We keep losing orders from small steel fabricators, people who make tanks, trailers and platforms, because we have nothing that folds a full 4 m stock plate. Please design a hydraulic press brake for them, complete with a first set of punches and dies. It has to bend mild steel up to 7 mm thick (tensile strength up to 450 N/mm²) to 90 degrees over the whole 4,000 mm, with the angle within 1 degree from end to end. I want it to press at 7 mm/s or faster, open at least 200 mm between punch and die, and take a 350 mm flange on a full-length plate. It should set the flange length by itself, anywhere from 60 to 900 mm. One person runs it, with plates up to 160 kg, at a working height between 900 and 1,100 mm.

The customers' own punches have centred tangs 20 wide and 40 high with a safety groove, and they change them several times a day. Their dies have tangs 13 wide and 20 high. Their halls have flat floors without pits, a bay of 6.0 x 3.2 m for the machine with its guards shut, a crane that passes at 4 m, and 380 V, 50 Hz behind 80 A fuses. The haulier's limit is 30 t. It has to meet EN 12622, and nobody may get at the tools from the sides or the back.

We'll build 20 a year, and each one must cost us less than €140,000 to make. You know our trade: heavy plate work and machining. We have no foundry, and the shop crane lifts 10 t.

**Design reasoning**

**How much force 4 m of plate needs**

With a die opening of 50 mm, 7 mm plate needs (1 + 4 × 7 / 50) × 450 × 7² × 4,000 / 50 = 2.75 MN. I rate the machine at 3.2 MN to leave some margin. The tool seats are 4,050 long.

Two cylinders of 270 bore at 280 bar give 2 × 57,300 mm² × 28 N/mm² = 3.2 MN. At 200 bar the bore would have to be 320, which leaves only 20 mm of wall in a body 360 wide.

**Where the side frames stand**

Frames outside the plate's ends would let any flange pass. The cylinders would then stand about 4,250 apart instead of 3,650, and bed and ram would bend (4,250 / 3,650)³ = 1.6 times as much. So I set the frames 3,500 apart and cut a throat 400 deep into each, through which the ends of a 4 m plate pass.

Each frame is 150 mm S355 plate, 1,160 deep behind the throat. At 1.6 MN the pull gives 9 N/mm² and the bending 47, so 56 N/mm² in all before the rise at the throat's corners. Those have radii of 120 and 195.

One welded structure of frames, ties and bed would weigh about 15 t, too much for our 10 t crane. The frames are therefore joined by three bolted box ties, and the bed is bolted across their fronts. The bed's front plate rests on a level seat on each frame's toe: 1.6 MN on 88 × 150 mm is 121 N/mm².

**A bed that bends, and a wedge that corrects it**

With the die top at 1,000 and no pit, the bed can be only about 720 high. I make it a box of two 100 mm plates with a gap of 50, under a table 120 thick. I estimate that bed and ram open by 1.6 mm at full force, which is still to be measured. In a 50 mm die that changes the angle by 1.6 / 25 rad = 3.7 degrees, against the 1 degree allowed.

Stiffness alone won't cure this. Four times the plate thickness in the bed alone would add about 12 t and break the 30 t limit. Hydraulic cylinders in the bed would work, but they need more valves, seals and control.

The cheaper answer is one long wedge under the die rail, with 33 ramps whose slopes follow a parabola. Drawn 40 mm by an M16 screw, it arches the rail by up to 2 mm. The steepest ramp is 1:20, so it locks itself. The setter turns the screw with a spanner while the press is open and reads the crown on a ringed rod.

**Getting the thrust into frame and ram**

Six M36 screws hold each cylinder. At about 500 kN each and a friction of 0.15 they would resist only 450 kN, so they mustn't carry the thrust. The cylinder's back wall ends in a ledge that pushes up against a lip on a flange welded into the frame. Contact is 360 × 45 mm, or 99 N/mm².

Each rod presses on a spherical pad, so the ram can tilt a little. The pad stands on a shoulder plate welded into the 100 mm ram. Each stroke pulls at the seam above that plate, so it is welded through, tested by ultrasound and ground at its toes.

A torsion bar could keep the ram level mechanically, but it couldn't correct an off-centre load. I use a proportional valve and a linear scale for each cylinder. The scales hang on bows from the bed, so the frames' stretch isn't measured.

**Oil above the cylinders**

A power pack on the floor would take up part of the bay, and the cylinders would have to suck their oil up during the fast approach. On the ties, the tank feeds them from above. At 80 mm/s each takes 275 l/min, which is 1.2 m/s in its 76 mm pipe.

For pressing, a 40 cm³ pump at 1,470 rpm gives about 58 l/min. Less some leakage that is 8.2 mm/s, and with the pump's losses it takes about 30 kW at 280 bar, so a 30 kW motor suits, as a bend of at most 20 mm loads it fully for only 2.4 s.

**Quick punches, slow dies**

Punches change several times a day, so nine clamp plates are drawn in by oil pistons. Each piston pulls (50² − 20²) × π / 4 × 25 = 41 kN. Screwed plates would be cheaper but slow. Keys in the plates reach into the tangs' safety groove, so a released punch can't fall, but it still slides out endwise. The dies stay in longer, and a bar with twelve M16 studs clamps them.

The first set has sixteen punches and sixteen dies, each 250 long. A punch of 1,000 would weigh about 64 kg and need the crane, yet someone would lift it by hand. One of 250 weighs 16 kg.

**Setting the flange and holding the plate**

One 750 W servo drives both ball screws of the back gauge through 2:1 belts. Two servos would need a second drive and have to be kept in step. The finger faces travel from 50 to 1,010 behind the bend line. The fingers are moved sideways and up or down by hand.

In front, two arms slide on a 40 mm rail and adjust in height. I size them for 100 kg each.

**Keeping people out**

A laser beam guard travels with the ram in front. Interlocked gates close the sides, and a mesh fence with an interlocked door closes the rear. Pressing stays below 10 mm/s.

**Making 20 a year**

Moulds and press tools don't pay at this number, and we have no foundry. Frames, bed and ram are flame-cut plate, welded, stress-relieved and then milled on their working faces. Cylinders are bored from bought forged blocks of C45. Small brackets are sawn or laser-cut, and covers are laser-cut and folded. We buy the pump, motor, valves, seals, ball screws, linear guides, scales, beam guard, control and switchgear.

**Order of assembly**

1. Join and level the frames, ties and bed, then lay in the wedge and die rail.
2. Bring the finished cylinders in from the front, under the flanges' lips.
3. Bring the ram in low over the table, lift it onto the pistons' studs and shim its guides.
4. Fit the punch clamps, tools and back gauge.
5. Set the power pack on the ties and pipe it.
6. Add supports, guards, cabinet and pendant, then wire and calibrate.

**Check against the brief**

- 7 mm over 4,000 mm: met, 3.2 MN against 2.75, and the first set has 16 × 250 = 4,000 mm of punches and as much of dies. A set of 3,000 mm of punches and 2,250 of dies would leave a full-length bend 1,000 and 1,750 short.
- Angle within 1 degree: to be tested. The crown may be wrong by no more than about 0.4 mm.
- Pressing speed: met, 8.2 mm/s by pump flow against 7.
- Opening between tools: met, 230 mm, or 228 at full crown, against 200.
- 350 mm flange on a full-length plate: missed as drawn. The throat is 400 deep, but the cables of beam guard and scales hang beside the frames, where the plate's ends rise. Both must be led clear of the plate's path at every height of the ram, then tried. Their new ways still have to be worked out, as the beam guard's cables have only 20 mm to pass between scale bow and side panel.
- Flange setting 60 to 900: met, 50 to 1,010.
- One person with plates of 160 kg: to be tested, above all the friction locks of the supports.
- Working height: met, 1,000, or 1,002 at full crown, between 900 and 1,100.
- Tool tangs: met in width and height, the seats are made to 20 x 40 and 13 x 20. The safety keys need a groove at 30 to 36 above the punch's shoulder, 2.5 deep. Whether the customers' punches have it there must be asked before release, or the keys changed to suit.
- Bay: met, about 5.2 x 2.8 m of the 6.0 x 3.2, with the gates shut and the pendant in front. Open gates, the open rear door or a pendant swung out sideways reach beyond the bay.
- Flat floor without a pit: met, the bed ends 3 mm above it. The levelling screws need steel plates set in the floor, which aren't in the model yet and have to be sized.
- Crane at 4 m: met, 3,555 with the ram up.
- Supply: met, 58 A for the pump and about 8 A for the rest, 66 A behind fuses of 80.
- 30 t: met by estimate, 26 t with oil. Frames and ties weigh 9.7 t, the ram with its tools 6.8, the bed with table and dies 6.0, and everything else 3.8.
- 10 t crane: met for building, since frames and ties are lifted one by one and the heaviest lift is the ram, 6.8 t with its tools. Loading the finished machine in one piece needs hired lifting gear, which has yet to be agreed.
- EN 12622, and no access from the sides or the back: missed at the sides, the rest to be tested. The gates end 465 mm above the floor, so someone can crawl in beneath. Gates and side panels must reach lower, to a gap set by EN ISO 13857. How they do so still has to be worked out, as the gates' latches and the cables of their switches lie in the way.
- €140,000: not costed. Steel, bought parts and shop hours have to be priced before release. Hand crowning, one gauge servo, plain plate and the lack of covers on ram and cylinders serve it. But a hand can be crushed where the ram's shoulders rise toward the cylinders, so those gaps need fixed covers. Their shape still has to be worked out, round the moving rods and the scales' cables, and so that no hand gets in from below.

The weak spots are my own trade-offs. The seams over the ram's shoulder plates are loaded at every stroke and need inspection. Their fatigue life has to be worked out before release, to confirm their size and to set how often. The crown must be reset for each job, with the press open.

The model below still lacks the cables' clear ways, the lower gates and side panels, the floor plates for the levelling screws, and the covers over the ram's shoulders. It mustn't be released without them.

design.py (build123d, millimetres) builds the pieces and their assembly, and ends with product, the parts list, where each made piece names the folder of its shop programs. Its other words: bodies: what moves as one, the first standing still; joins: how the copies of a body hold; joints: a tree, each at 0 in the pose drawn; stops: copies that meet at the end of a range; couples: gears, screws, belts and cables; followers: pushed along until they touch; springs: their two ends; order: each copy with the way it comes from, and how far; show: about six seconds of the product at work; yearly: how many are made in a year; spec: the ratings, loads, sizes and flows of such a product; drives: what moves each axis; tools: tool points with their payload; harnesses: wires and cables with their ends, holds and runs, cut to length; fills: oil, gas, sand, potting or vacuum in a vessel, not drawn. Part 1 of 10:

FILE: design.py
"""Hydraulic press brake, 3200 kN x 4050 mm. The bend line lies along x, at y = 0."""

from functools import cache
from itertools import accumulate, pairwise
from math import acos, cos, degrees, dist, radians, sin, sqrt, tan

from build123d import *


UP, DOWN, FRONT, BACK, LEFT, RIGHT = (0, 0, 1), (0, 0, -1), (0, -1, 0), (0, 1, 0), (-1, 0, 0), (1, 0, 0)
SIDES = (-1, 1)  # left, right
BOTH = [(1, -1, "Left", "left"), (2, 1, "Right", "right")]  # copy number, side and its words
CUT = Mode.SUBTRACT


def span(size, middle=0):
    """The two ends of a size about its middle."""
    return middle - size / 2, middle + size / 2


def row(count, pitch, middle=0):
    """Evenly spaced places about a middle."""
    return [middle + pitch * (k - (count - 1) / 2) for k in range(count)]


def circle(count, diameter, start=0):
    """Places on a bolt circle."""
    return [(diameter / 2 * cos(a), diameter / 2 * sin(a)) for a in (radians(start + 360 * k / count) for k in range(count))]


# Threads
CLEARANCE = {3: 3.4, 4: 4.5, 5: 5.5, 6: 6.6, 8: 9, 10: 11, 12: 13.5, 16: 17.5, 20: 22, 24: 26, 30: 33, 36: 39}
COUNTERBORE = {5: 10, 6: 11, 8: 15, 10: 18, 12: 20, 16: 26, 20: 33, 36: 58}
G14, G12, G34, G1, G112 = 13.16, 20.96, 26.44, 33.25, 47.8  # pipe threads G1/4, G1/2, G3/4, G1, G1 1/2
CARTRIDGE, CAVITY_D, CAVITY_NOSE, CAVITY_PORT = 22.23, 20.5, 15.87, 20  # cavity 10: 7/8-14 thread, side chamber, nose bore, depth of the side port
CAVITY_STEPS = ((CARTRIDGE, 14.5), (CAVITY_D, 25.5), (CAVITY_NOSE, 36))
CAVITY_SEAT = [(11.95, 0), (11.28, 2.5), (CARTRIDGE / 2, 2.7)]  # radius and depth: the O-ring's 15 degree housing, SAE J1926
CAVITY_LEAD = [(CAVITY_D / 2, 25.5), (8.5, 26.55), (CAVITY_NOSE / 2, 28)]  # leads the nose seal in
FINE_PITCH = {G14: 1.337, G12: 1.814, G34: 1.814, G1: 2.309, G112: 2.309, CARTRIDGE: 1.814}
PORT_DEPTH = {G14: 16.5, G12: 18, G34: 20, G1: 24}
NIPPLE, NIPPLE_DEPTH, GREASE_HOLE = 6, 10, 4  # grease nipple DIN 71412 M6

# Frame
LENGTH = 4050
FRAME_X, FRAME_T = 1825, 150
FRAME_IN, FRAME_OUT = span(FRAME_T, FRAME_X)
FRAME_BACK, FRAME_TOP, FRAME_FACE = 1560, 2745, 260
THROAT, THROAT_TOP, THROAT_R, THROAT_FOOT_R = 400, 1450, 120, 195
CABLE_HOLE_Y = 1000  # the upper cable hole also takes the sling
TOE_Y, TOE_TOP, TOE_CHAMFER = -70, 295, 40
TOE_SEAT, TOE_SEAT_Y, TOE_R = 340, -38, 150  # each toe carries half the pressing force, on a level seat that runs into a milled root
FLANGE_BACK, FLANGE_DROP, FLANGE_HEEL = 360, 140, 60  # a cylinder's flange is let into the frame and reaches below the cylinder
SOLE_W, SOLE_L, SOLE_T = 230, 300, 45
SOLE_YS = (TOE_Y + SOLE_L / 2, FRAME_BACK - SOLE_L / 2)
LEVEL_X, LEVEL_Y = 75, -70  # levelling screw, from the sole's middle; it bears on a steel plate in the foundation
TIE, TIE_WALL, TIE_PLATE, TIE_PLATE_T = 250, 10, 360, 25
TIE_TOP, FRONT_TIE_Y, REAR_TIE_Y = 2690, 620, 1380
TIES = [(FRONT_TIE_Y, TIE_TOP - TIE / 2), (REAR_TIE_Y, TIE_TOP - TIE / 2), (REAR_TIE_Y, 260)]
TIE_SCREWS = [(y, z) for y in span(300) for z in span(300)]

# Bed and table
BED_T, BED_TOP, BED_HALF, BED_FOOT_HALF = 100, 720, 2000, 1715
BED_FACE, BED_GAP = -BED_T / 2, 50
BED_BACK = BED_FACE + 2 * BED_T + BED_GAP  # rear plate of the box
LIFT_HOLE = 160
BED_HOLES = [(x, 425) for x in span(1800)]
EAR_SCREW_Z, BED_SCREW_Z = BED_SCREW_ZS = 405, 625  # the lower screw ties the ear's plates, the upper draws them to the frame
BED_SPACER_L, BED_SPACER_H, BED_SPACER_ZS, EAR_SPACER_XS, EAR_FOOT = 2560, 80, (45, 680), (-115, 45), 365
BED_FOOT, BELLY_HALF, BELLY_RS, SKIRT_T = 3, 1300, (250, 150), 3  # behind the skirt both plates rise to their ears at 45 degrees
EAR_SEAT, EAR_SLANT, EAR_SLANT_TOP = FRAME_T + 20, 60, 490  # the rear plate's ear clears the root of the toe
EAR_SLANT_Y = BED_T / 2 - (EAR_SLANT_TOP - EAR_FOOT) / tan(radians(EAR_SLANT))
TRACK_Z, TRACK_H, TRACK_LAP, TRACK_YS, TRACK_L = 320, 40, 3, (BED_FACE - 4, BED_FACE + 8), 3890
TABLE_W, TABLE_T = 400, 120
TABLE_TOP = BED_TOP + TABLE_T
TABLE_WELD = 18  # the table is the bed's top flange: a fillet of this leg in front, a bevel seam as deep behind
TABLE_WELD_BEVEL = [(BED_T / 2 - TABLE_WELD, BED_TOP), (BED_T / 2, BED_TOP - TABLE_WELD), (BED_T / 2, BED_TOP)]
TABLE_HOLES, TABLE_HOLE_Z = [x for pair in row(8, 500) for x in span(92, pair)], 790
CROWN, WEDGE_TRAVEL, RAMP_PITCH, RAMP_PAD, RAMP_RELIEF = 2, 40, 120, 76, 5  # crowning; bed and ram open by 1.6 at full force
RAMP_XS = row(33, RAMP_PITCH)
WEDGE_GROOVE, WEDGE_PLAY, WEDGE_Z, WEDGE_H = (-87, 85), 0.2, 785, 32
WEDGE_END, WEDGE_SCREW_Z = RAMP_XS[0] + WEDGE_TRAVEL / 2 - RAMP_PITCH / 2, WEDGE_Z + WEDGE_H / 2
CROWN_PLATE_W, CROWN_PLATE_T, CROWN_PLATE_ZS, CROWN_PLATE_SCREWS = 260, 15, (-25, 37), span(220)
CROWN_SCALE_Y, CROWN_SCALE_D, CROWN_SCALE_STUD, CROWN_ZERO = -45, 10, 12, LENGTH / 2 + CROWN_PLATE_T + WEDGE_END
SPINDLE, SPINDLE_PITCH = 16, 2  # M16, of the crowning screw and the fingers' spindles
WEDGE_SCREW_L, WEDGE_THREAD, WEDGE_COLLAR_D, WEDGE_COLLAR_T, WEDGE_FLATS = 90, 72, 30, 8, 19
WEDGE_HEAD = [CROWN_PLATE_T + z for z in (0.1, 8, 22)]
DIE_RAIL_W, DIE_RAIL_H, DIE_STUD_Z = 170, 50, 860
DIE_RAIL_L, DIE_HEEL_H, DIE_RAIL_SINK = LENGTH - 0.2, 8, 21
DIE_STUDS = [-1972, *row(10, 371), 1972]
DIE_RAIL_SCREWS = [(x, 59) for x in RAMP_XS[::8]]
ADJUSTER_X, ADJUSTER_Z, ADJUSTER_T, ADJUSTER_HUB = 2000, 850, 30, 205
ADJUSTER_LEANS, ADJUSTER_LEVER, ADJUSTER_TRAVEL = (18, 40), 125, 4
ADJUSTER_PIN = (TABLE_W - DIE_RAIL_W) / 2 - ADJUSTER_TRAVEL - 2

# Tools
TOOL_L, TOOL_ANGLE = 250, 86
TANG_RELIEF, TANG_RELIEF_Y, TANG_RELIEF_Z = 4, 1.9, 0.5  # run-out for the wheel between tang and shoulder
DIE_TANG, DIE_TANG_H = 13, 20  # die tang 13
DIE_W, DIE_H, DIE_V, DIE_ROOT_R = 70, 110, 50, 2
DIE_WAIST, DIE_WAIST_ZS = 8, (24, 44)
DIE_SEAT = TABLE_TOP + DIE_RAIL_H
DIE_XS = row(16, TOOL_L)
PUNCH_TANG, PUNCH_TANG_H, PUNCH_GROOVE_DEPTH = 20, 40, 3  # centred 20 x 40 punch tang
PUNCH_W, PUNCH_H = 54, 150
PUNCH_XS = row(16, TOOL_L)

# Ram
RAM_DOWN, RAM_UP = 45, 205
RAM_T, RAM_SEAT, RAM_FOOT, RAM_TOP = 100, 1175, 1295, 3350
RAM_FACE, RAM_BACK = span(RAM_T)
RAM_HALF, RAM_CHAMFER, RAM_WAIST, RAM_STEP = 1575, 303, 1622, 2543
CLAMP_RELIEF, CLAMP_LIFT = 0.15, 0.8  # how far a clamp plate closes where it finds no tang, and how far it opens
REBATE_TOP = RAM_FOOT + 0.3  # room for the clamp plates to rock
RAM_REBATE = [(RAM_FACE, RAM_SEAT), (PUNCH_TANG / 2, RAM_SEAT), (PUNCH_TANG / 2, RAM_SEAT + PUNCH_TANG_H), (CLAMP_RELIEF - PUNCH_TANG / 2, RAM_SEAT + PUNCH_TANG_H),
              (CLAMP_RELIEF - PUNCH_TANG / 2, REBATE_TOP), (RAM_FACE, REBATE_TOP)]  # for the punch tang and the clamp plates
RAM_HOLES = [(x, 2837) for x in span(1712)]
RAM_SMALL_HOLES = [*[(x, 1442) for x in row(3, 1400)], (114, 1778)]
SHOULDER_IN, SHOULDER_W, SHOULDER_Z, SHOULDER_T = 1442, 200, 1785, 90
SEAM_LEG = 28  # of the fillet seams round a shoulder plate
SHOULDER_TOP = SHOULDER_Z + SHOULDER_T
ROOF_LAND, ROOF_R, ROOF_FLANK = 2, 8, 20  # double-J grooves in the roof of a shoulder plate's slot, ISO 9692-1
ROOF_GROOVE = [(ROOF_LAND / 2, 0), (RAM_BACK, 0), (RAM_BACK, ROOF_R + (RAM_T - ROOF_LAND) / 2 * tan(radians(ROOF_FLANK))), (ROOF_LAND / 2, ROOF_R, ROOF_R)]
SEAM_BLEND_R = 50  # the seam's toes are ground into the ram's waist
POCKET_W, POCKET_FLOOR = 180, 1650
END_SEAM_L = (LENGTH - POCKET_W) / 2 - FRAME_X
DATA_PLATES = [(-756, 1570), (750, 1570), (1594, 1490), (1810, 1490)]
CLAMP_L, CLAMP_GAP, CLAMP_Z, CLAMP_HEEL, CLAMP_BEVELS = 500, 6, 1255, 15, (16, 3)
CLAMP_XS = row(7, CLAMP_L)
END_CLAMP_IN = CLAMP_XS[-1] + (CLAMP_L + CLAMP_GAP) / 2
KEY_L, KEY_H, KEY_T, KEY_Z, KEY_SUNK, KEY_PITCH = 80, 35, 15, 1222.5, 8, 100
KEY_R = 6  # that of a stock corner-rounding cutter
KEY_NOSE_L, KEY_NOSE_H, KEY_SLOT_H = 50, 6, 10.5
PUNCH_GROOVE = [KEY_Z - KEY_H / 2 - RAM_SEAT + z for z in (-2, KEY_NOSE_H + 0.2)]
END_KEY_XS = (1800, 1892, 1982)
KEY_XS = [*[-x for x in END_KEY_XS[::-1]], *row(35, KEY_PITCH), *END_KEY_XS]
CLAMP_BORE, CLAMP_BORE_DEPTH, CLAMP_ROD, CLAMP_NECK, CLAMP_NECK_ZS, CLAMP_BAR_T, CLAMP_BAR_H = 50, 40, 20, 13, (15, 59), 60, 80
END_PISTON_X = (END_CLAMP_IN + LENGTH / 2) / 2
CLAMP_PISTON_XS, CLAMP_BAR_SCREWS, CLAMP_SPRING_D, CLAMP_SPRING_H = [-END_PISTON_X, *CLAMP_XS, END_PISTON_X], row(4, 1150), 40, 14
CLAMP_GALLERY_Y, CLAMP_GALLERY_Z, CLAMP_FEED_X, CLAMP_UNIT_Z, PIPE_CLAMP_Z = 28, 17, 1310, 3118, 2200
CLAMP_UNIT_SCREWS, PIPE_CLAMP_SCREW = [(30, 20), (100, 20)], 14

# Cylinders
CYLINDER_W, CYLINDER_Z, CYLINDER_BEVEL = 360, 2200, 10
CYLINDER_H = FRAME_TOP - CYLINDER_Z
BORE, ROD, PISTON_H = 270, 250, 115  # bore and piston
WORKING_BAR, CLAMP_BAR = 280, 250  # oil pressures
GLAND_D, GLAND_T, GLAND_SEAT, GLAND_SPIGOT, SEAL_SQUEEZE = 355, 75, 280, 50, 1.5
BORE_DEPTH = GLAND_SPIGOT + RAM_DOWN + PISTON_H + RAM_UP
BORE_PROFILE = [(GLAND_SEAT / 2 + 3, 0), (GLAND_SEAT / 2, 10), (GLAND_SEAT / 2, GLAND_SPIGOT - 6), (GLAND_SEAT / 2 + 4, GLAND_SPIGOT), (GLAND_SEAT / 2 + 4, GLAND_SPIGOT + 20),
                (BORE / 2 + 3, GLAND_SPIGOT + 24), (BORE / 2, GLAND_SPIGOT + 32), (BORE / 2, BORE_DEPTH - 14), (BORE / 2 + 3, BORE_DEPTH - 8),
                (BORE / 2 + 3, BORE_DEPTH, 6)]  # lead-in, port recess and a rounded run-out for the hone
GLAND_SCREWS = circle(12, 320, 15)  # class 12.9: preloaded to 200 kN each, they stay shut under the 146 of a piston that runs onto the gland at relief pressure
ROD_END, PAD_D, PAD_SPHERE, STUD, HANGER_WASHER_T, RING_NUT_D, RING_NUT_H = 1900, 180, 400, 48, 20, 125, 50
DISC_SPRING_H, DISC_SPRING_T, STUD_PITCH, STUD_THREAD = 7, 6, 3, 70
PAD_RECESS, PAD_RECESS_DEPTH = 110, 1  # the pad bears on its rim
PAD_GREASE_R, PAD_GREASE_Z, PAD_GROOVE_Z = 66, 12, 28
PAD_GROOVE, PAD_GROOVE_R = span(6, PAD_GREASE_R), 1
RING_NUT_Z = SHOULDER_Z - HANGER_WASHER_T - DISC_SPRING_H - RING_NUT_H
RING_NUT_SLIT, RING_NUT_WEB, RING_NUT_SCREWS = (32, 36), STUD / 2 + 5, circle(4, 102)
CYLINDER_SCREWS = [(x, z) for x in span(230) for z in row(3, 58, 98)]
LEDGE_Y, LEDGE_Z, LEDGE_R, LIP_GAP = 190, 430, 12, 0.5  # the thick back wall ends in a ledge, which thrusts against the flange's lip
LEDGE = [(FRAME_FACE, LEDGE_Z - LEDGE_R), (FRAME_FACE - LEDGE_R, LEDGE_Z), (LEDGE_Y, LEDGE_Z, LEDGE_R), (LEDGE_Y, CYLINDER_H)]
LIP = [(FRAME_FACE, LEDGE_Z, LEDGE_R), (LEDGE_Y + LIP_GAP + LEDGE_R, LEDGE_Z), (LEDGE_Y + LIP_GAP, LEDGE_Z + LEDGE_R), (LEDGE_Y + LIP_GAP, CYLINDER_H)]
FLANGE_SEAM = [(FLANGE_BACK, CYLINDER_H), (FLANGE_BACK, FLANGE_HEEL - FLANGE_DROP), (FLANGE_BACK - FLANGE_HEEL, -FLANGE_DROP), (FRAME_FACE, -FLANGE_DROP)]
GALLERY_X, GALLERY_Y, GALLERY_LOW, GALLERY_HIGH = -118, -125, 62, 505
CYLINDER_EYES = span(250)
FRONT_PLUGS = [(GALLERY_X, 435), (70, GALLERY_HIGH)]
GUIDE_BAR_W, GUIDE_BAR_T, LINER_T, GUIDE_PLAY = 45, 45, 3, 0.1
GUIDE_BAR_Y = RAM_BACK + GUIDE_PLAY + LINER_T + GUIDE_BAR_T / 2
GUIDE_BAR_SCREWS, GUIDE_LINER_W, GIB_LINER_W = row(4, 153), 25, 38
GUIDE_BAR_HOLE, GIB_HOLE, SHIM_T = 18.5, 24, 3  # room to set the guides
RAM_GREASE_X, GREASE_POCKET = RAM_WAIST - 10, 0.8
WAY_EDGE, WAY_W, WAY_T, WAY_L, WAY_Z = 1700, 170, 40, 500, 1720  # lower guide rail
WAY_SCREWS, GIB_LINER_X = row(4, 130), WAY_EDGE + 24
GIB_Z, GIB_H, GIB_IN, GIB_OUT, GIB_SCREW_X, KEEPER_T = 1630, 180, 1630, 1745, 1662, 30
GIB_BACK, GIB_SCREWS = FRAME_FACE + GUIDE_PLAY + LINER_T, row(3, 60)
BOW_X, BOW_T, BOW_SCREW_X, BOW_SCREW_ZS = 1905, 20, 1890, (474, 503)  # the bow carries the scale
BOW_FOOT_T, BOW_FOOT_H, BOW_W = 25, 140, 110  # it is screwed to the back of the bed's front plate
STEADY_AT, STEADY_D, STEADY_NECK, STEADY_L = (290, THROAT_TOP + BOW_W + 15), 60, 20, 32
SCALE_Y, SCALE_Z, SCALE_L, SCALE_SCREWS = 160, 1680, 420, span(396)
READER_X, READER_Z, READER_T, READER_SCREW_ZS = 1900, 1600, 4, (1362, 1593)
READER_Y, READER_FLANGE_X, LINK_L = SCALE_Y - 36, 1880, 100

# Valves, from the middle of the cylinder's top
MANIFOLD_W, MANIFOLD_YS, MANIFOLD_H = 130, (-150, 165), 175
PREFILL_Y, PREFILL_D, PREFILL_H, PREFILL_BORE = 100, 80, 70, 63
ROOM_D, ROOM_TOP, PILOT_D, PILOT_TOP = 90, 83, 76, 95
PREFILL_ROOM = [(ROOM_D / 2, 0), (ROOM_D / 2, ROOM_TOP), (PILOT_D / 2 + 1, ROOM_TOP), (PILOT_D / 2, ROOM_TOP + 2), (PILOT_D / 2, PILOT_TOP)]
MANIFOLD_SCREWS = [(x, y) for x in span(104) for y in span(60, PREFILL_Y)]
HOLDING_BACK, HOLDING_H = -10, 55  # the low step in front carries the valves that hold the ram
HOLDING_SCREWS, TOE_SCREW_SINK = [(x, -90) for x in span(104)], 3
CARTRIDGE_X, SEAT_VALVE_Y, COUNTERBALANCE_Y, HOLDING_VALVE_Y = 10, -38, -80, GALLERY_Y
VALVE_YS, VALVE_H, SANDWICH_H = (35, 115), 80, 50
NG10_SCREWS = [(x, y) for x in span(54) for y in span(46)]  # ISO 4401 NG10
NG10_PORTS = [(0, 16.7), (-10.3, 1.6), (10.3, 1.6), (-23.8, -9.5), (23.8, -9.5)]  # P, A, B, T, T1
NG6_SCREWS, NG6_PORTS = [(-20.25, 15.5), (20.25, 16.25), (20.25, -16.25), (-20.25, -15.5)], (-7.55, 9.95)  # ISO 4401 NG6; x of A and B
TOP_PORT, RING_PORT = (NG10_PORTS[1][0], VALVE_YS[0] + NG10_PORTS[1][1]), (NG6_PORTS[0], GALLERY_Y)  # into the cylinder
PRESSURE_Z, TANK_LINE_X, TANK_LINE_ZS, LIFT_LINE_Z = 130, -27, (20, 110), 13
RING_TEST_PORT = (-MANIFOLD_W / 2, MANIFOLD_YS[0] + CAVITY_PORT, TANK_LINE_ZS[0])
GAUGE_LINE_X, GAUGE_LINE_Z = -40, 42
GAUGE_PORT = (-MANIFOLD_W / 2, -122, GAUGE_LINE_Z)
SWITCH_STUD, SWITCH_GAUGE = tuple(a - b for a, b in zip(GAUGE_PORT, RING_TEST_PORT)), (-30, -18, 0)
RING_RELIEF = (TANK_LINE_X, MANIFOLD_YS[0], TANK_LINE_ZS[0])
MANIFOLD_PLUGS = [((CARTRIDGE_X, MANIFOLD_YS[0], LIFT_LINE_Z), FRONT), ((CARTRIDGE_X, MANIFOLD_YS[0], HOLDING_H - CAVITY_PORT), FRONT),
                  ((GAUGE_LINE_X, MANIFOLD_YS[0], GAUGE_LINE_Z), FRONT), ((TANK_LINE_X, MANIFOLD_YS[1], TANK_LINE_ZS[1]), BACK),
                  ((-MANIFOLD_W / 2, TOP_PORT[1], GAUGE_LINE_Z), LEFT), (RING_TEST_PORT, LEFT)]
PORT_RING_DEPTH, PREFILL_RING_DEPTH, PREFILL_GROOVE = 1.9, 2.3, (46.5, 50.5)  # for O-ring cords of 2.5 and 3
SPOOL_D, SPOOL_L, SPOOL_Z, SPOOL_PITCH, SPOOL_STROKE = 16, 69, 42, 12, 3.5
ARMATURE_D, ARMATURE_L, ARMATURE_X, PUSH_PIN_D, PUSH_PIN_END = 18, 45, 10, 5, (-15.5, 0, 0)
SUCTION_Z, SUCTION_D, SUCTION_WALL, SAE_T, COCK_T = 50, 76.1, 2.9, 20, 30
SAE_SCREWS, SAE_FLANGE, SAE_BORE = [(u, v) for u in span(77.8) for v in span(42.9)], (104, 76), 50  # SAE flange 2
PREFILL_SCREWS, PREFILL_FLANGE = [(u, v) for u in span(88.9) for v in span(50.8)], (116, 92)  # SAE flange 2 1/2
FLANGE_SCREWS = [PREFILL_SCREWS, PREFILL_SCREWS, SAE_SCREWS]  # of the tank's three lines
SAE_GROOVE, SAE_GROOVE_DEPTH = (33.5, 38), 2.7

# Power pack
DECK_T, DECK_HALF, DECK_YS = 20, 950, (270, 1630)
DECK_TOP = TIE_TOP + DECK_T
DECK_SCREWS = [(x, y) for x in span(1800) for y in span(140)]
TANK_L, TANK_YS, TANK_H, TANK_T, TANK_TOP_T = 1500, (560, 1160), 500, 4, 20
TANK_Y, TANK_W = sum(TANK_YS) / 2, TANK_YS[1] - TANK_YS[0]
TANK_LID = DECK_TOP + TANK_H + TANK_TOP_T
MANHOLE_X, MANHOLE, MANHOLE_SCREWS = 450, 320, circle(6, 370, 30)
MANHOLE_COVER_T, GASKET_RS, GASKET_T, GASKET_GROOVE, GASKET_GROOVE_DEPTH = 8, (163, 172), 3, (163, 177), 2.4
LEVEL_GAUGE_Z, LEVEL_GAUGE_STUDS = 380, span(127)
RETURN_X, BREATHER_X, PREFILL_PIPE_Y, LEVEL_GAUGE_X, DRAIN_X = -310, -550, 800, 500, 680
MOTOR_X, MOTOR_Y, MOTOR_AXIS, BELL_L = -190, 1420, 200, 240  # IEC 200L B35
MOTOR_Z = DECK_TOP + MOTOR_AXIS
MOTOR_FEET = [(-133 - x, y) for x in (0, 305) for y in span(318)]
BELL_SCREWS, PUMP_SCREWS = circle(4, 350, 45), span(181)  # SAE C pump
PUMP_PORT, PUMP_HALF = 90, 76
PUMP_X = MOTOR_X + BELL_L
COMPENSATOR_L = MOTOR_Y - PUMP_HALF - TANK_YS[1] - SAE_T - COCK_T
PUMP_BLOCK_W, PUMP_BLOCK_YS, PUMP_BLOCK_H, PUMP_BLOCK_PORT = 380, (280, 400), 220, 110
PUMP_BLOCK_Y, PUMP_BLOCK_SCREWS = sum(PUMP_BLOCK_YS) / 2, [(x, y) for x in span(350) for y in span(90)]
CHECK_VALVE_L = 60
PUMP_INLET, RELIEF_XS, PUMP_GALLERY_Z = (PUMP_X + PUMP_PORT, -30), (-75, -15), FRAME_TOP + PRESSURE_Z - DECK_TOP
PIPE_D, PIPE_WALL, PIPE_R, PIPE_SEAT, PIPE_RUN_Y, PIPE_TOP = 20, 3, 50, 18, 510, TANK_LID + 60
PIPE_JAW_L, PIPE_JAW_W, PIPE_JAW_H, PIPE_JAW_GAP, PIPE_JAW_SCREWS = 50, 30, 18, 0.6, span(33)  # DIN 3015-1, group 3
PIPE_STAND_X, PIPE_STAND_H = 820, PUMP_GALLERY_Z - PIPE_JAW_H
MAIN_PIPE_D, PUMP_PIPE_WALL, RETURN_PIPE_WALL, PREFILL_PIPE_R = 25, 4, 2.5, 230
FILTER_HEAD, FILTER_PORT, FILTER_SCREWS, RETURN_RUN_X, SPILL_Z = 70, (-53, 0, 40), span(124), -465, PUMP_BLOCK_H - CAVITY_PORT
STRAINER_D, STRAINER_L, STRAINER_STUD = 100, 200, 18
COOLER_W, COOLER_D, COOLER_ZS, HEADER_W, HEADER_WALL, COOLER_WALL, COOLER_FOOT_T = 360, 64, (30, 420), 60, 16, 4, 8
HEADER_XS, COOLER_MIDDLE = span(COOLER_W - HEADER_W), sum(COOLER_ZS) / 2
COOLER_X, COOLER_SCREWS = RETURN_RUN_X - HEADER_XS[1], [(x, y) for x in HEADER_XS for y in span(104)]
COOLER_PORTS = [((COOLER_W / 2, 0, SPILL_Z), RIGHT), ((HEADER_XS[1], 0, COOLER_ZS[1]), UP)]  # inlet, outlet
SHROUD_W, SHROUD_FACE, FAN_D, FAN_HUB, FAN_YS, FAN_GUARD_Y = 270, -110, 250, 90, (-100, -55), -114

# Back gauge
GAUGE_FORWARD, GAUGE_BACKWARD, GAUGE_Z, GAUGE_Y = 950, 10, 650, 1340
RAIL30_Y, RAIL30_L, RAIL30_SCREWS, BLOCK30_TOP = 870, 1200, row(15, 80), 42  # rail 30
BLOCK30_YS, BLOCK30_SCREWS = span(120), [(y, z) for y in span(52) for z in span(72)]  # flange block 30
CARRIAGE_L, CARRIAGE_T, SHELF_W, SHELF_T = 220, 20, 120, 20
CARRIAGE_X = FRAME_IN - BLOCK30_TOP - CARRIAGE_T / 2
BALL_SCREW_X, BALL_LEAD, NUT_HOUSING_L = 1650, 10, 50
NUT_HOUSING_SCREWS = [(y, z) for y in span(26) for z in span(84)]
BALL_NUT_SCREWS = [(x, z) for x, z in circle(8, 51) if abs(z) > 1]  # ball nut 25
FRONT_BEARING_YS, REAR_BEARING_YS, BEARING_SCREWS, BUFFER_L = (205, 250), (1490, 1540), span(76), 30
THREAD_YS, CAP_SCREWS, BEARING_SEAT = (245, 1500), circle(3, 60), 47
CHANNEL_H, CHANNEL_D, CHANNEL_T, CHANNEL_SCREWS, BELT_COVER_T = 160, 75, 6, span(70), 2
APRON_T, APRON_H, APRON_FLANGE = 3, 450, 40
BELT_COVER_XS, BELT_COVER_HOLES = span(FRAME_OUT), span(1500)
BELT_COVER_SCREWS = [x + u for x in BELT_COVER_XS for u in BELT_COVER_HOLES]
BIG_PULLEY, SMALL_PULLEY, BELT_YS = 75.25, 37.06, (1579.5, 1600.5)  # 5M, 48 and 24 teeth
BELT_T, IDLER_D, IDLER_X, IDLER_Z, IDLER_TRAVEL = 2.2, 40, 1540, 15, 44
SERVO_SCREWS = circle(4, 90, 45)  # servo 80
BEAM_L, BEAM_W, BEAM_H, BEAM_Y, BEAM_Z = 3400, 96, 116, 1280, 1020
BEAM_TUBE, BEAM_WALL, BEAM_R, BEAM_CHAMFER, BEAM_SLOT, CROSS_TUBE_WALL = (100, 120), 10, 15, 7, 6, 4
BEAM_SCREWS = [(x, y) for x in (1610, 1660) for y in span(50)]
BEAM_CHAMFERS = [[(s * BEAM_W / 2, t * BEAM_H / 2), (s * (BEAM_W / 2 - BEAM_CHAMFER), t * BEAM_H / 2), (s * BEAM_W / 2, t * (BEAM_H / 2 - BEAM_CHAMFER))] for s in SIDES for t in SIDES]
CROSS_TUBE_AT, CROSS_PLATE_T, CROSS_SCREWS = (1285, 880), 10, [(y, z) for y in span(86) for z in span(60)]
FINGER_W, FINGER_T, FINGER_STEP, FINGER_RELIEF = 50, 30, 30, 4
FINGER_XS, FINGER_FACE, FINGER_PIVOT = span(1580), 1000, (1130, DIE_SEAT + DIE_H + 8)  # the tip's stop face straddles the die's top
SADDLE_L, SADDLE_W, SADDLE_PLAY, SADDLE_LUG_Y, SADDLE_LUG_T = 90, 140, 0.2, -105, 15
FINGER_LIFT, CARRIER_Z, CARRIER_H, FINGER_SPINDLE_Y = 50, 5, 30, -88  # from the beam's middle
SADDLE_GAP = span(2 * FINGER_LIFT + CARRIER_H, CARRIER_Z)
SADDLE_ZS = (SADDLE_GAP[0] - SADDLE_LUG_T, SADDLE_GAP[1] + SADDLE_LUG_T)
SPINDLE_JOURNALS, SPINDLE_PIN_Z, SPINDLE_KNOB, SPINDLE_KNOB_H = (12, 17), SADDLE_ZS[0] - 2.2, 30, 20

# Front supports
POST_FOOT_T, POST_WEB, POST_FILLET = 12, 18, 5
FRONT_RAIL_D, FRONT_RAIL_Y, FRONT_RAIL_Z = 40, -115, 640
POST_XS, POST_SCREWS = [-1970, *row(15, 250), 1970], [(x, -30) for x in span(36)]
SUPPORT_XS, SUPPORT_W, SUPPORT_T = (-1072, 60), 316, 15
BACK_PLATE_Y, BACK_PLATE_ZS = -175, (183, 715)
SLIDE_PLATE_Y, SLIDE_PLATE_ZS = -255, (285, 757)
RAIL_BUSH_XS, RAIL_BUSH_L, RAIL_BUSH_SCREWS = span(230), 70, span(56)
SHAFT_XS, SHAFT_Y, SHAFT_D, SHAFT_HOLDER_H, SHAFT_HOLDER_SCREWS = span(206), -210, 25, 35, span(64)
SHAFT_HOLDER_ZS = (BACK_PLATE_ZS[0] + SHAFT_HOLDER_H / 2, BACK_PLATE_ZS[1] - SHAFT_HOLDER_H / 2)
SLIDE_BLOCK_ZS, SLIDE_BLOCK_L, SLIDE_BLOCK_SCREWS = (335, 572), 80, [(-34, -22), (34, 22)]
UPRIGHT_SCREWS, UPRIGHT_SLOT = [(x, z) for x in span(70) for z in (505, 739)], 100
ARM_END, ARM_ROOT, ARM_NOSE, ARM_Z, ARM_H, ARM_SEAT_T, ARM_STRIP_T = -1020, -230, -45, 918, 50, 10, 8
ARM_SCREW_YS, ARM_STRIP_SCREW_YS, ARM_STRIP_SINK = (-310, -400, -845), row(3, 340, -625), 13.44
LOCK_X, RAIL_LEVER_Z, HEIGHT_LEVER_Z = 172, 655, 598
LINING_T, LINING_L, LOCK_NOSE = 2, 50, -23
LOCK_JAW_Y = SLIDE_PLATE_Y - LINING_T
GAS_SPRING_X, GAS_SPRING_Y, GAS_SPRING_ZS = -32, -215, (232, 690)
ROLLER_D, ROLLER_SCREWS = 40, span(30, 15)
ROLLER_Y = TRACK_YS[0] - ROLLER_D / 2

# Beam guard
GUARD_PLATE_T, GUARD_PLATE_H, GUARD_SCREW_Y, GUARD_SCREWS = 10, 250, 32, span(200)
GUARD_FOOT_Z, GUARD_FLANGE_X, GUARD_FLANGE_Z, GUARD_SPACER = 1422, 2180, 1480, 40
HOLDER_GUIDE_T, HOLDER_GUIDE_ZS, HOLDER_LEVER_Z, POINTER_Z = 35, (1360, 1640), 1615, 1488
TEE_PLAY, POINTER_SEAT, POINTER_SEAT_TOP = 0.2, 12, HOLDER_LEVER_Z - 25
COLUMN_W, COLUMN_D, COLUMN_Y, COLUMN_Z, COLUMN_L = 90, 50, -15, 1122, 748
COLUMN_XS = (-2270, 2320)
COLUMN_STOPS, COVER_SCREWS = (13, 733), [(x, z) for x in span(76) for z in (15, 374, 733)]
HEAD_OFFSET, HEAD_SCREWS, HEAD_TOP, HEAD_H, HEAD_D, HEAD_SPACER = 35, (-70, 50), 1053, 97, 88, 20
HOLDER_RAISE, STOP_SLOT_W = 45, 12  # the lower stop screw runs so far into the guide: raised, the heads clear the tangs, and punches slide out endwise
MOUNT_D, MOUNT_FLANGE_T, MOUNT_SCREWS = 38.8, 6, [(y, 37) for y in span(18)]
ROCKER_D, ROCKER_T, ROCKER_PIVOT, JACK_XS, YAW_TRAVEL = 32, 10, (10, -20), (-22, 38), 4
RECEIVER_XS, TRANSMITTER_XS = (-129, 75), (-82, 106)
LAMP_X, LAMP_W, LAMP_ZS, LAMP_LEAD_Z, LAMP_BUSH, LAMP_SOCKETS = 11, 22, (43, 343), 62, 3, [(-100, 32), (86, 32)]

# Gates and fence
GATE_XS, GATE_Y, GATE_Z, GATE_H, GATE_W = (-2405, 2488), 470, 465, 1270, 850
TUBE, TUBE_WALL, GATE_SHEET, SHEET_LAP, HINGE_GAP, HINGE_R = 30, 2, 1.5, 10, 5, 8
GATE_HEEL = GATE_Y - TUBE / 2 - HINGE_GAP
PANEL_X, GATE_LUG_ZS, GATE_LUG_SCREWS, HINGE_ZS = 1960, (490, 1710), (35, 65), span(900)
SECTOR_Z, SECTOR_T, PLUNGER_Y, PLUNGER_PULL = 440, 8, -190, 12
GATE_PIN_D = 20
GATE_PINS = [(-(TUBE + GATE_PIN_D) / 2, -100), (110, (GATE_PIN_D - TUBE - HINGE_GAP) / 2 - HINGE_R)]  # shut, open
INTERLOCK_Y, INTERLOCK_L, INTERLOCK_H, INTERLOCK_SEAT, INTERLOCK_SCREWS = -150, 88, 13, 9, span(78)
MAGNET_D, MAGNET_HEAD, CATCH_D, CATCH_L = 19, 22, 20, 25
PERFORATION, PERFORATION_PITCH = 10, 15
FENCE_Z, FENCE_POSTS, FENCE_DOOR_W, MESH, MESH_PITCH = 745, (-1755, -605, 605, 1755), 1170, 40, 50
DOOR_MAGNET_X, DOOR_CATCH_X = -495, (TUBE - FENCE_DOOR_W) / 2
FENCE_RAIL_ZS = (FENCE_Z + TUBE / 2, FENCE_Z + 1.5 * TUBE + GATE_H + 2 * HINGE_GAP)
FENCE_RAIL_D, FENCE_RAIL_WALL, REAR_STOP_Z, STOP_PLATE_LIP = 80, 3, 1500, 6
STOP_BOX_Z, STOP_BOX_W, STOP_BOX_D, STOP_BOX_SCREWS, STOP_COLLAR_T = 1692, 78, 50, [(x, -x) for x in span(62)], 1
CONDUIT_D, CONDUIT_BORE, CONDUIT_YS = 25, 22, span(GATE_W - 140, GATE_HEEL - GATE_W / 2)
CONDUIT_X, CONDUIT_Z = (TUBE + CONDUIT_D) / 2, GATE_Z + GATE_H - TUBE / 2 - STOP_BOX_Z  # along the inside of the top rail, from the stop box's middle

# Cabinet
CABINET_D, CABINET_W, CABINET_H, CABINET_T, CABINET_DOOR_D = 378, 800, 1400, 2, 20
CABINET_Y, CABINET_Z = 1160, 1480
CABINET_SCREWS = [(y, z) for y in span(640) for z in span(1200)]
DIN_RAIL_ZS, DUCT_ZS, CABINET_ROW_SCREWS, PLATE_X, PLATE_T = (450, 150, -150, -450), (300, 0, -300), span(540), 22, 5
DUCT_L, DUCT_W, DUCT_D, DUCT_T, DUCT_BARB, DUCT_FINGERS, DUCT_FINGER_W, DUCT_OUTLET = 600, 60, 80, 1.5, 0.6, row(30, 20), 12, 56
EARTH_STUD_X, EARTH_STUD_Y, EARTH_STUD_Z, EARTH_COLLAR_D, EARTH_COLLAR_T, EARTH_LUG_T = 310, 330, -200, 22, 3, 1.2  # the strap that earths the door
FAN_ZS, FAN_BODY, FAN_LEAD_X, FAN_LEAD_Y = span(1000), 124.6, 150, 370
INNER_LANE_X, OUTER_LANE_X, POLE_PITCH, LOOM_ARM_Z, BRANCH_LEAD, CORNER_CUT = 55, 82, 16, 590, 30, 6
CABLE_LEAD, CABLE_CORNER_CUT = 48, 14  # a jacketed cable bends wider than single wires
TERMINAL_REACH = DUCT_D - 15  # wires from the ducts stay behind the lids
TRUNK_X, TRUNK_FOOT_XS, TRUNK_Y, TRUNK_TIE_ZS, TRUNK_BREAKOUT_ZS = 34.5, (29, 25), 330, row(4, 300), (-200, 80, 220, 370)

# Pendant
ARM_PIVOT, BOOM_L, BOOM_ANGLE, BOOM_Z, BOOM, BOOM_WALL = (1550, FRONT_TIE_Y), 1800, -56.5, 3145, 80, 8
PEDESTAL_TOP, PEDESTAL_PLATE_T, PEDESTAL_SCREWS = 3030, 15, [(x, y) for x in span(130) for y in span(130)]
PENDANT_AT = (ARM_PIVOT[0] + BOOM_L * cos(radians(BOOM_ANGLE)), ARM_PIVOT[1] + BOOM_L * sin(radians(BOOM_ANGLE)))
PENDANT_ANGLE, PENDANT_TOP, PENDANT_W, PENDANT_T = -60, 1968, 320, 3
SWITCH_BOX_H, SWITCH_BOX_YS, SWITCH_BOX_LIP = 176, (-108, 65), 24
SWITCH_PLATE_SCREWS = [(x, z) for x in row(3, 125) for z in (-14, 14 - SWITCH_BOX_H)]
COUPLING_SCREWS, DROP_TUBE_Z = [(x, y) for x in span(170) for y in span(90)], 2025
DROP_SCREW_WAYS, ELBOW_SCREW_Z, COLLAR_SCREW_Z, SPIGOT_L, SPIGOT_BORE = (BACK, FRONT, RIGHT), -48, 20, 110, 42
SPIGOT_W = BOOM - 2 * BOOM_WALL - 0.4
AMBER_BUTTONS, BLUE_BUTTON, WHITE_BUTTON = [(-120, -43), (-120, -133)], (-120, -88), (-80, -133)
BLANKING_PLUGS, PENDANT_STOP, CAM_SWITCHES = [(-38, -45), (82, -136)], (8, -133), [(38, -45), (100, -45)]
SWITCH_PLACES = [*AMBER_BUTTONS, BLUE_BUTTON, WHITE_BUTTON, *BLANKING_PLUGS, PENDANT_STOP, *CAM_SWITCHES]
CONTROL_TILT, CONTROL_H, CONTROL_D, NECK_HOLE = 16, 450, 68, 36
CONTROL_SCREWS, HANDLE_SCREWS = [(x, z) for x in span(280) for z in (-18, 14 - CONTROL_H)], span(180)

# Operator's stand
STAND_AT, STAND_ANGLE, STAND_BASE_T, STAND_POST, STAND_LEAN = (1417, -853), -70, 8, 40, 4.5
STAND_HEAD_T, STAND_HEAD_SCREWS, STAND_LUG_Z, STAND_CABLE_Y = 5, span(90), 290, 43
CONSOLE_Z, CONSOLE_SEAM, CONSOLE_WELL, CONSOLE_H, CONSOLE_HALF, CONSOLE_BACK = 838, 52, 76, 92, 236, 40
CONSOLE_Y = -(CONSOLE_Z - STAND_HEAD_T - STAND_BASE_T) * tan(radians(STAND_LEAN))
STAND_POST_L = (CONSOLE_Z - STAND_HEAD_T - STAND_BASE_T) / cos(radians(STAND_LEAN))
CONSOLE_RAIL_D, CONSOLE_RAIL_WALL, CONSOLE_RAIL_R, CONSOLE_RAIL_YS = 18, 2, 60, (-108, CONSOLE_BACK - 5)
CONSOLE_RAIL = [(s * (CONSOLE_HALF + CONSOLE_RAIL_D / 2), y, 0) for s in SIDES for y in CONSOLE_RAIL_YS[::s]]
CONSOLE_SCREWS, CONSOLE_RAIL_Z, CONSOLE_RAIL_SCREW_YS = [(x, y) for x in span(380) for y in (-22, 22)], 76, (-20, 20)
PALM_XS, PALM_Y, CONSOLE_STOP_Y, HOOD_IN, HOOD_TOP = span(310), -18, 32, 98, 182
GROMMET_Z, GROMMET_HOLE = 36, 24  # the foot switch's cable enters the post
TERMINAL_BLOCK_XS, TERMINAL_BLOCK_YS, TERMINAL_BLOCK_Z, EARTH_SCREW = (75, 95), (-55, -25), 22, (102, -40)
FOOT_SWITCH_AT, FOOT_SWITCH_SCREWS, PEDAL_PIVOT = (-35, -52), [(x, -160) for x in span(104)], (-38, 26)

# Wiring
DISTRIBUTOR_AT, DISTRIBUTOR_H, DISTRIBUTOR_SCREWS = (130, 220), 20, span(84)
DISTRIBUTOR_PORTS = [(x, y) for y in span(34) for x in row(3, 28)]
SOCKET_X, SOCKET_YS, POWER_GLAND_X, SOCKET_PLATE_L, SOCKET_PLATE_T, SOCKET_H, SOCKET_BACK = 180, row(8, 60), 55, 500, 8, 22, 14
FAN_GLAND_Y, FAN_GLAND_D = -200, 16  # M16 x 1.5
TRUNKING, TRUNKING_L, TRUNKING_SCREWS = 100, 3000, span(1800)
BRIDGE_T, BRIDGE_BAR, BRIDGE_L, BRIDGE_W, BRIDGE_H, BRIDGE_FOOT = 3, 6, 60, 25, 25, 35

# Standard screws by their job: standard, thread, length. They are of class 10.9 unless noted; on the ram, the power pack, the back gauge and
# the pendant's arm they are set in thread-locking compound, and so are the clamp pistons.
SCREWS = {
    "Levelling screw": ("ISO4017", 30, 70), "Tie screw": ("ISO4762", 24, 60), "Bed screw": ("ISO4762", 36, 280), "Ear screw": ("ISO4762", 36, 160),
    "Crowning plate screw": ("ISO4762", 12, 35), "Die rail screw": ("ISO4762", 20, 110), "Adjuster screw": ("ISO4762", 16, 50), "Way screw": ("ISO4762", 16, 50),
    "Gib screw": ("ISO4762", 20, 280), "Gland screw": ("ISO4762", 20, 110), "Cylinder screw": ("ISO4762", 36, 160),
    "Steady screw": ("ISO4762", 10, 50), "Guide bar screw": ("ISO4762", 16, 65), "Ring nut screw": ("ISO4762", 8, 45), "Key screw": ("ISO4762", 5, 16),
    "Clamp bar screw": ("ISO4762", 10, 80), "Clamp unit screw": ("ISO4762", 10, 140),
    "Bed face screw": ("ISO4762", 12, 110), "Scale screw": ("ISO4762", 5, 30), "Reader bracket screw": ("ISO4762", 12, 25),
    "Reader screw": ("ISO4762", 4, 16), "Manifold screw": ("ISO4762", 12, 180), "Manifold toe screw": ("ISO4762", 10, 80), "Pipe clamp screw": ("ISO4762", 6, 50),
    "Valve screw": ("ISO4762", 6, 40), "Stack screw": ("ISO4762", 6, 90), "Holding valve screw": ("ISO4762", 5, 50),
    "Deck screw": ("ISO4762", 10, 30), "Motor screw": ("ISO4017", 16, 45), "Bell screw": ("ISO4017", 16, 35),
    "Pump screw": ("ISO4762", 16, 50), "Pump block screw": ("ISO4762", 12, 220), "Manhole screw": ("ISO4762", 8, 16), "Cooler screw": ("ISO4762", 10, 20),
    "Flange screw": ("ISO4762", 12, 35), "Cock screw": ("ISO4762", 12, 65), "Rail screw": ("ISO4762", 8, 30), "Carriage screw": ("ISO4762", 10, 20),
    "Nut housing screw": ("ISO4762", 8, 90), "Ball nut screw": ("ISO4762", 6, 25), "Bearing block screw": ("ISO4762", 10, 160),
    "Bearing cap screw": ("ISO4762", 5, 16), "Channel screw": ("ISO4762", 12, 25), "Servo screw": ("ISO4762", 6, 16),
    "Belt cover screw": ("ISO7380", 5, 10), "Beam screw": ("ISO4762", 8, 30), "Cross tube screw": ("ISO4762", 8, 25), "Post screw": ("ISO4762", 8, 25),
    "Front rail screw": ("ISO4762", 10, 50), "Rail stop screw": ("ISO4762", 10, 25), "Rail bush screw": ("ISO4762", 8, 25),
    "Roller block screw": ("ISO4762", 8, 30), "Shaft holder screw": ("ISO4762", 10, 40), "Slide block screw": ("ISO4762", 8, 20),
    "Lock block screw": ("ISO4762", 8, 30), "Upright screw": ("ISO4762", 12, 30), "Arm screw": ("ISO4762", 8, 20),
    "Arm strip screw": ("ISO10642", 6, 20), "Guard foot screw": ("ISO4762", 10, 25), "Left guide screw": ("ISO4762", 10, 30),
    "Right guide screw": ("ISO4762", 10, 80), "Column stop screw": ("ISO4762", 6, 12), "Cover screw": ("ISO7380", 4, 8),
    "Pointer screw": ("ISO7380", 4, 8), "Mount screw": ("ISO4762", 8, 20), "Head screw": ("ISO4762", 6, 50),
    "Pivot screw": ("ISO4762", 8, 25), "Jack screw": ("ISO4017", 6, 50), "Yaw screw": ("ISO4762", 5, 16),
    "Gate lug screw": ("ISO4762", 12, 65), "Interlock screw": ("ISO4762", 4, 16), "Stop box screw": ("ISO4762", 4, 50),
    "Fence screw": ("ISO4762", 10, 25), "Cabinet screw": ("ISO4762", 12, 45), "Row screw": ("ISO7380", 5, 6),
    "Distributor screw": ("ISO4762", 4, 30), "Trunking screw": ("ISO7380", 6, 12), "Tongue screw": ("ISO7380", 4, 10),
    "Pedestal screw": ("ISO4762", 10, 30), "Boom screw": ("ISO7380", 8, 25), "Coupling screw": ("ISO4762", 6, 12),
    "Switch plate screw": ("ISO7380", 4, 8), "Control screw": ("ISO7380", 4, 10),
    "Handle screw": ("ISO4762", 6, 12), "Foot switch screw": ("ISO7380", 6, 12), "Stand head screw": ("ISO4762", 6, 16),
    "Console screw": ("ISO4762", 5, 65), "Earth screw": ("ISO4762", 4, 10), "Hood screw": ("ISO4762", 5, 50), "Console rail screw": ("ISO7380", 6, 25),
}

# A standard part that serves several jobs is one line of the parts list: so many for each job
COMMON_SCREWS = {
    "Cap screw M36x160": {"Ear screw": 2, "Cylinder screw": 12},
    "Cap screw M16x50": {"Adjuster screw": 2, "Way screw": 8, "Pump screw": 2},
    "Cap screw M12x65": {"Cock screw": 12, "Gate lug screw": 8},
    "Cap screw M12x35": {"Crowning plate screw": 4, "Flange screw": 12},
    "Cap screw M12x25": {"Reader bracket screw": 4, "Channel screw": 4},
    "Cap screw M10x80": {"Clamp bar screw": 4, "Manifold toe screw": 4, "Right guide screw": 2},
    "Cap screw M10x50": {"Steady screw": 2, "Front rail screw": 17},
    "Cap screw M10x30": {"Deck screw": 8, "Left guide screw": 2, "Pedestal screw": 8},
    "Cap screw M10x25": {"Rail stop screw": 2, "Guard foot screw": 4, "Fence screw": 4},
    "Cap screw M10x20": {"Cooler screw": 4, "Carriage screw": 16},
    "Cap screw M8x30": {"Rail screw": 30, "Beam screw": 8, "Roller block screw": 4, "Lock block screw": 4},
    "Cap screw M8x25": {"Cross tube screw": 8, "Post screw": 34, "Rail bush screw": 8, "Pivot screw": 2},
    "Cap screw M8x20": {"Slide block screw": 16, "Arm screw": 6, "Mount screw": 4},
    "Cap screw M6x50": {"Pipe clamp screw": 5, "Head screw": 4},
    "Cap screw M6x16": {"Servo screw": 4, "Stand head screw": 2},
    "Cap screw M6x12": {"Column stop screw": 4, "Coupling screw": 4, "Handle screw": 2},
    "Cap screw M5x50": {"Holding valve screw": 8, "Hood screw": 2},
    "Cap screw M5x16": {"Key screw": 41, "Bearing cap screw": 6, "Yaw screw": 4},
    "Cap screw M4x16": {"Reader screw": 2, "Interlock screw": 6},
    "Button screw M6x12": {"Foot switch screw": 2, "Trunking screw": 4},
    "Button screw M4x10": {"Tongue screw": 1, "Control screw": 4},
    "Button screw M4x8": {"Pointer screw": 2, "Cover screw": 12, "Switch plate screw": 6},
    "Nut M10": {"Level gauge nut": 2, "Idler nut": 2},
    "Clamp spring": {"Die rail spring": 5, "Clamp spring": 9},
    "Adjuster pin": {"Adjuster pin": 2, "Spindle pin": 2},
}


# Features, called inside a BuildPart

def at(point, way=UP):
    """A place whose z axis points along way."""
    return Location(Plane(origin=point, z_dir=way))


def block(xs, ys, zs, mode=Mode.ADD):
    """A box between two x, two y and two z."""
    with Locations((min(xs), min(ys), min(zs))):
        Box(*(abs(b - a) for a, b in (xs, ys, zs)), align=Align.MIN, mode=mode)


def outline(corners):
    """A polygon of corners (u, v) or (u, v, radius)."""
    area = sum(a[0] * b[1] - b[0] * a[1] for a, b in zip(corners, [*corners[1:], corners[0]]))
    with BuildSketch() as shape:
        Polygon(*[c[:2] for c in corners[::1 if area > 0 else -1]], align=None)
        for u, v, radius in (c for c in corners if len(c) == 3 and c[2]):
            fillet(shape.vertices().sort_by_distance((u, v, 0))[0], radius)
    return shape.sketch


def prism(axis, corners, ends, mode=Mode.ADD):
    """An outline extruded along X (corners in y, z), Y (x, z) or Z (x, y)."""
    plane = {"X": Plane.YZ.offset(min(ends)), "Y": Plane.XZ.offset(-max(ends)), "Z": Plane.XY.offset(min(ends))}[axis]
    extrude(plane * outline(corners), abs(ends[1] - ends[0]), dir=plane.z_dir, mode=mode)


def turned(corners, place=Location(), mode=Mode.ADD):
    """A half section (radius, z) revolved about the z axis of a place."""
    revolve(place * (Plane.XZ * outline(corners)), Axis.Z.located(place), mode=mode)


def boss(points, way, diameter, length, mode=Mode.ADD):
    """Cylinders that start at the points and run along way."""
    with Locations(*[at(point, way) for point in points]):
        Cylinder(diameter / 2, length, align=(Align.CENTER, Align.CENTER, Align.MIN), mode=mode)


def drill(points, way, diameter, depth):
    """Holes; tapped ones are drawn at their major diameter."""
    boss(points, way, diameter, depth, CUT)


def passage(points, way, diameter, depth):
    """Oil ways that end in the drill's point."""
    for point in points:
        turned([(0, 0), (diameter / 2, 0), (diameter / 2, depth), (0, depth + 0.3 * diameter)], at(point, way), CUT)


def screw_holes(points, way, thread, depth, sunk=0):
    """Clearance holes, counterbored if the head is sunk."""
    drill(points, way, CLEARANCE[thread], depth)
    if sunk:
        drill(points, way, COUNTERBORE[thread], sunk)


def oil_port(points, way, thread):
    """Ports to ISO 1179."""
    drill(points, way, thread, PORT_DEPTH[thread])


def cavity(points, way):
    """Cavity 10 for a screw-in cartridge valve."""
    for diameter, depth in CAVITY_STEPS:
        drill(points, way, diameter, depth)
    for point in points:
        for cone in (CAVITY_SEAT, CAVITY_LEAD):
            turned([(0, cone[0][1]), *cone, (0, cone[-1][1])], at(point, way), CUT)


def grease_hole(points, way, depth):
    """A nipple's thread and the hole behind it."""
    drill(points, way, NIPPLE, NIPPLE_DEPTH)
    drill(points, way, GREASE_HOLE, depth)


def end_eyes(length, y, z, thread):
    """Holes for eye bolts in both ends of a bar along x"""
    for s in SIDES:
        drill([(s * length / 2, y, z)], (-s, 0, 0), thread, 2 * thread)


def hexagon(across_flats, ends, mode=Mode.ADD):
    prism("Z", circle(6, across_flats / cos(radians(30))), ends, mode)


def oblong(us, vs, radius=0):
    """The corners of a rectangle."""
    return [(us[0], vs[0], radius), (us[1], vs[0], radius), (us[1], vs[1], radius), (us[0], vs[1], radius)]


def mirrored(half):
    """The corners of an outline that is symmetric about u = 0."""
    return [*half, *[(-c[0], *c[1:]) for c in half[::-1] if c[0]]]


def folded(line, thickness, radius):
    """The section of a folded sheet whose metal lies to the left of a line."""
    points = [Vector(*p) for p in line]
    ways = [(b - a).normalized() for a, b in zip(points, points[1:])]
    face, back = [], []
    for point, before, after in zip(points, [ways[0], *ways], [*ways, ways[-1]]):
        turn = before.cross(after).Z
        inner = point + Vector(-before.Y - after.Y, before.X + after.X) * (thickness / (1 + before.dot(after)))
        radii = (0, 0) if abs(turn) < 1e-6 else (radius + thickness, radius) if turn > 0 else (radius, radius + thickness)
        face.append((point.X, point.Y, radii[0]))
        back.append((inner.X, inner.Y, radii[1]))
    return face + back[::-1]


def box_section(axis, width, height, wall, radius, ends):
    prism(axis, oblong(span(width), span(height), radius), ends)
    prism(axis, oblong(span(width - 2 * wall), span(height - 2 * wall), radius - wall), ends, CUT)


# Plain shapes that several pieces share

def flat_bar(xs, ys, zs):
    with BuildPart() as bar:
        block(xs, ys, zs)
    return bar.part


@cache
def ring(bore, outside, width):
    with BuildPart() as piece:
        turned(oblong((bore / 2, outside / 2), (0, width)))
    return piece.part


def bent_tube(points, diameter, wall, radius):
    with BuildPart() as tube:
        with BuildLine() as path:
            FilletPolyline(*points, radius=radius)
        with BuildSketch(Plane(origin=points[0], z_dir=Vector(points[1]) - Vector(points[0]))):
            Circle(diameter / 2)
            Circle(diameter / 2 - wall, mode=CUT)
        sweep(path=path.wire())
    return tube.part


def other_hand(piece):
    with BuildPart() as twin:
        add(piece)
        mirror(about=Plane.YZ, mode=Mode.REPLACE)
    return twin.part


# Standard parts

CAP_HEADS = {4: (7, 3), 5: (8.5, 4), 6: (10, 5), 8: (13, 6), 10: (16, 8), 12: (18, 10), 16: (24, 14), 20: (30, 17), 24: (36, 19), 30: (45, 22), 36: (54, 27)}
HEX_HEADS = {6: (10, 4), 10: (16, 6.4), 12: (18, 7.5), 16: (24, 10), 30: (46, 18.7)}
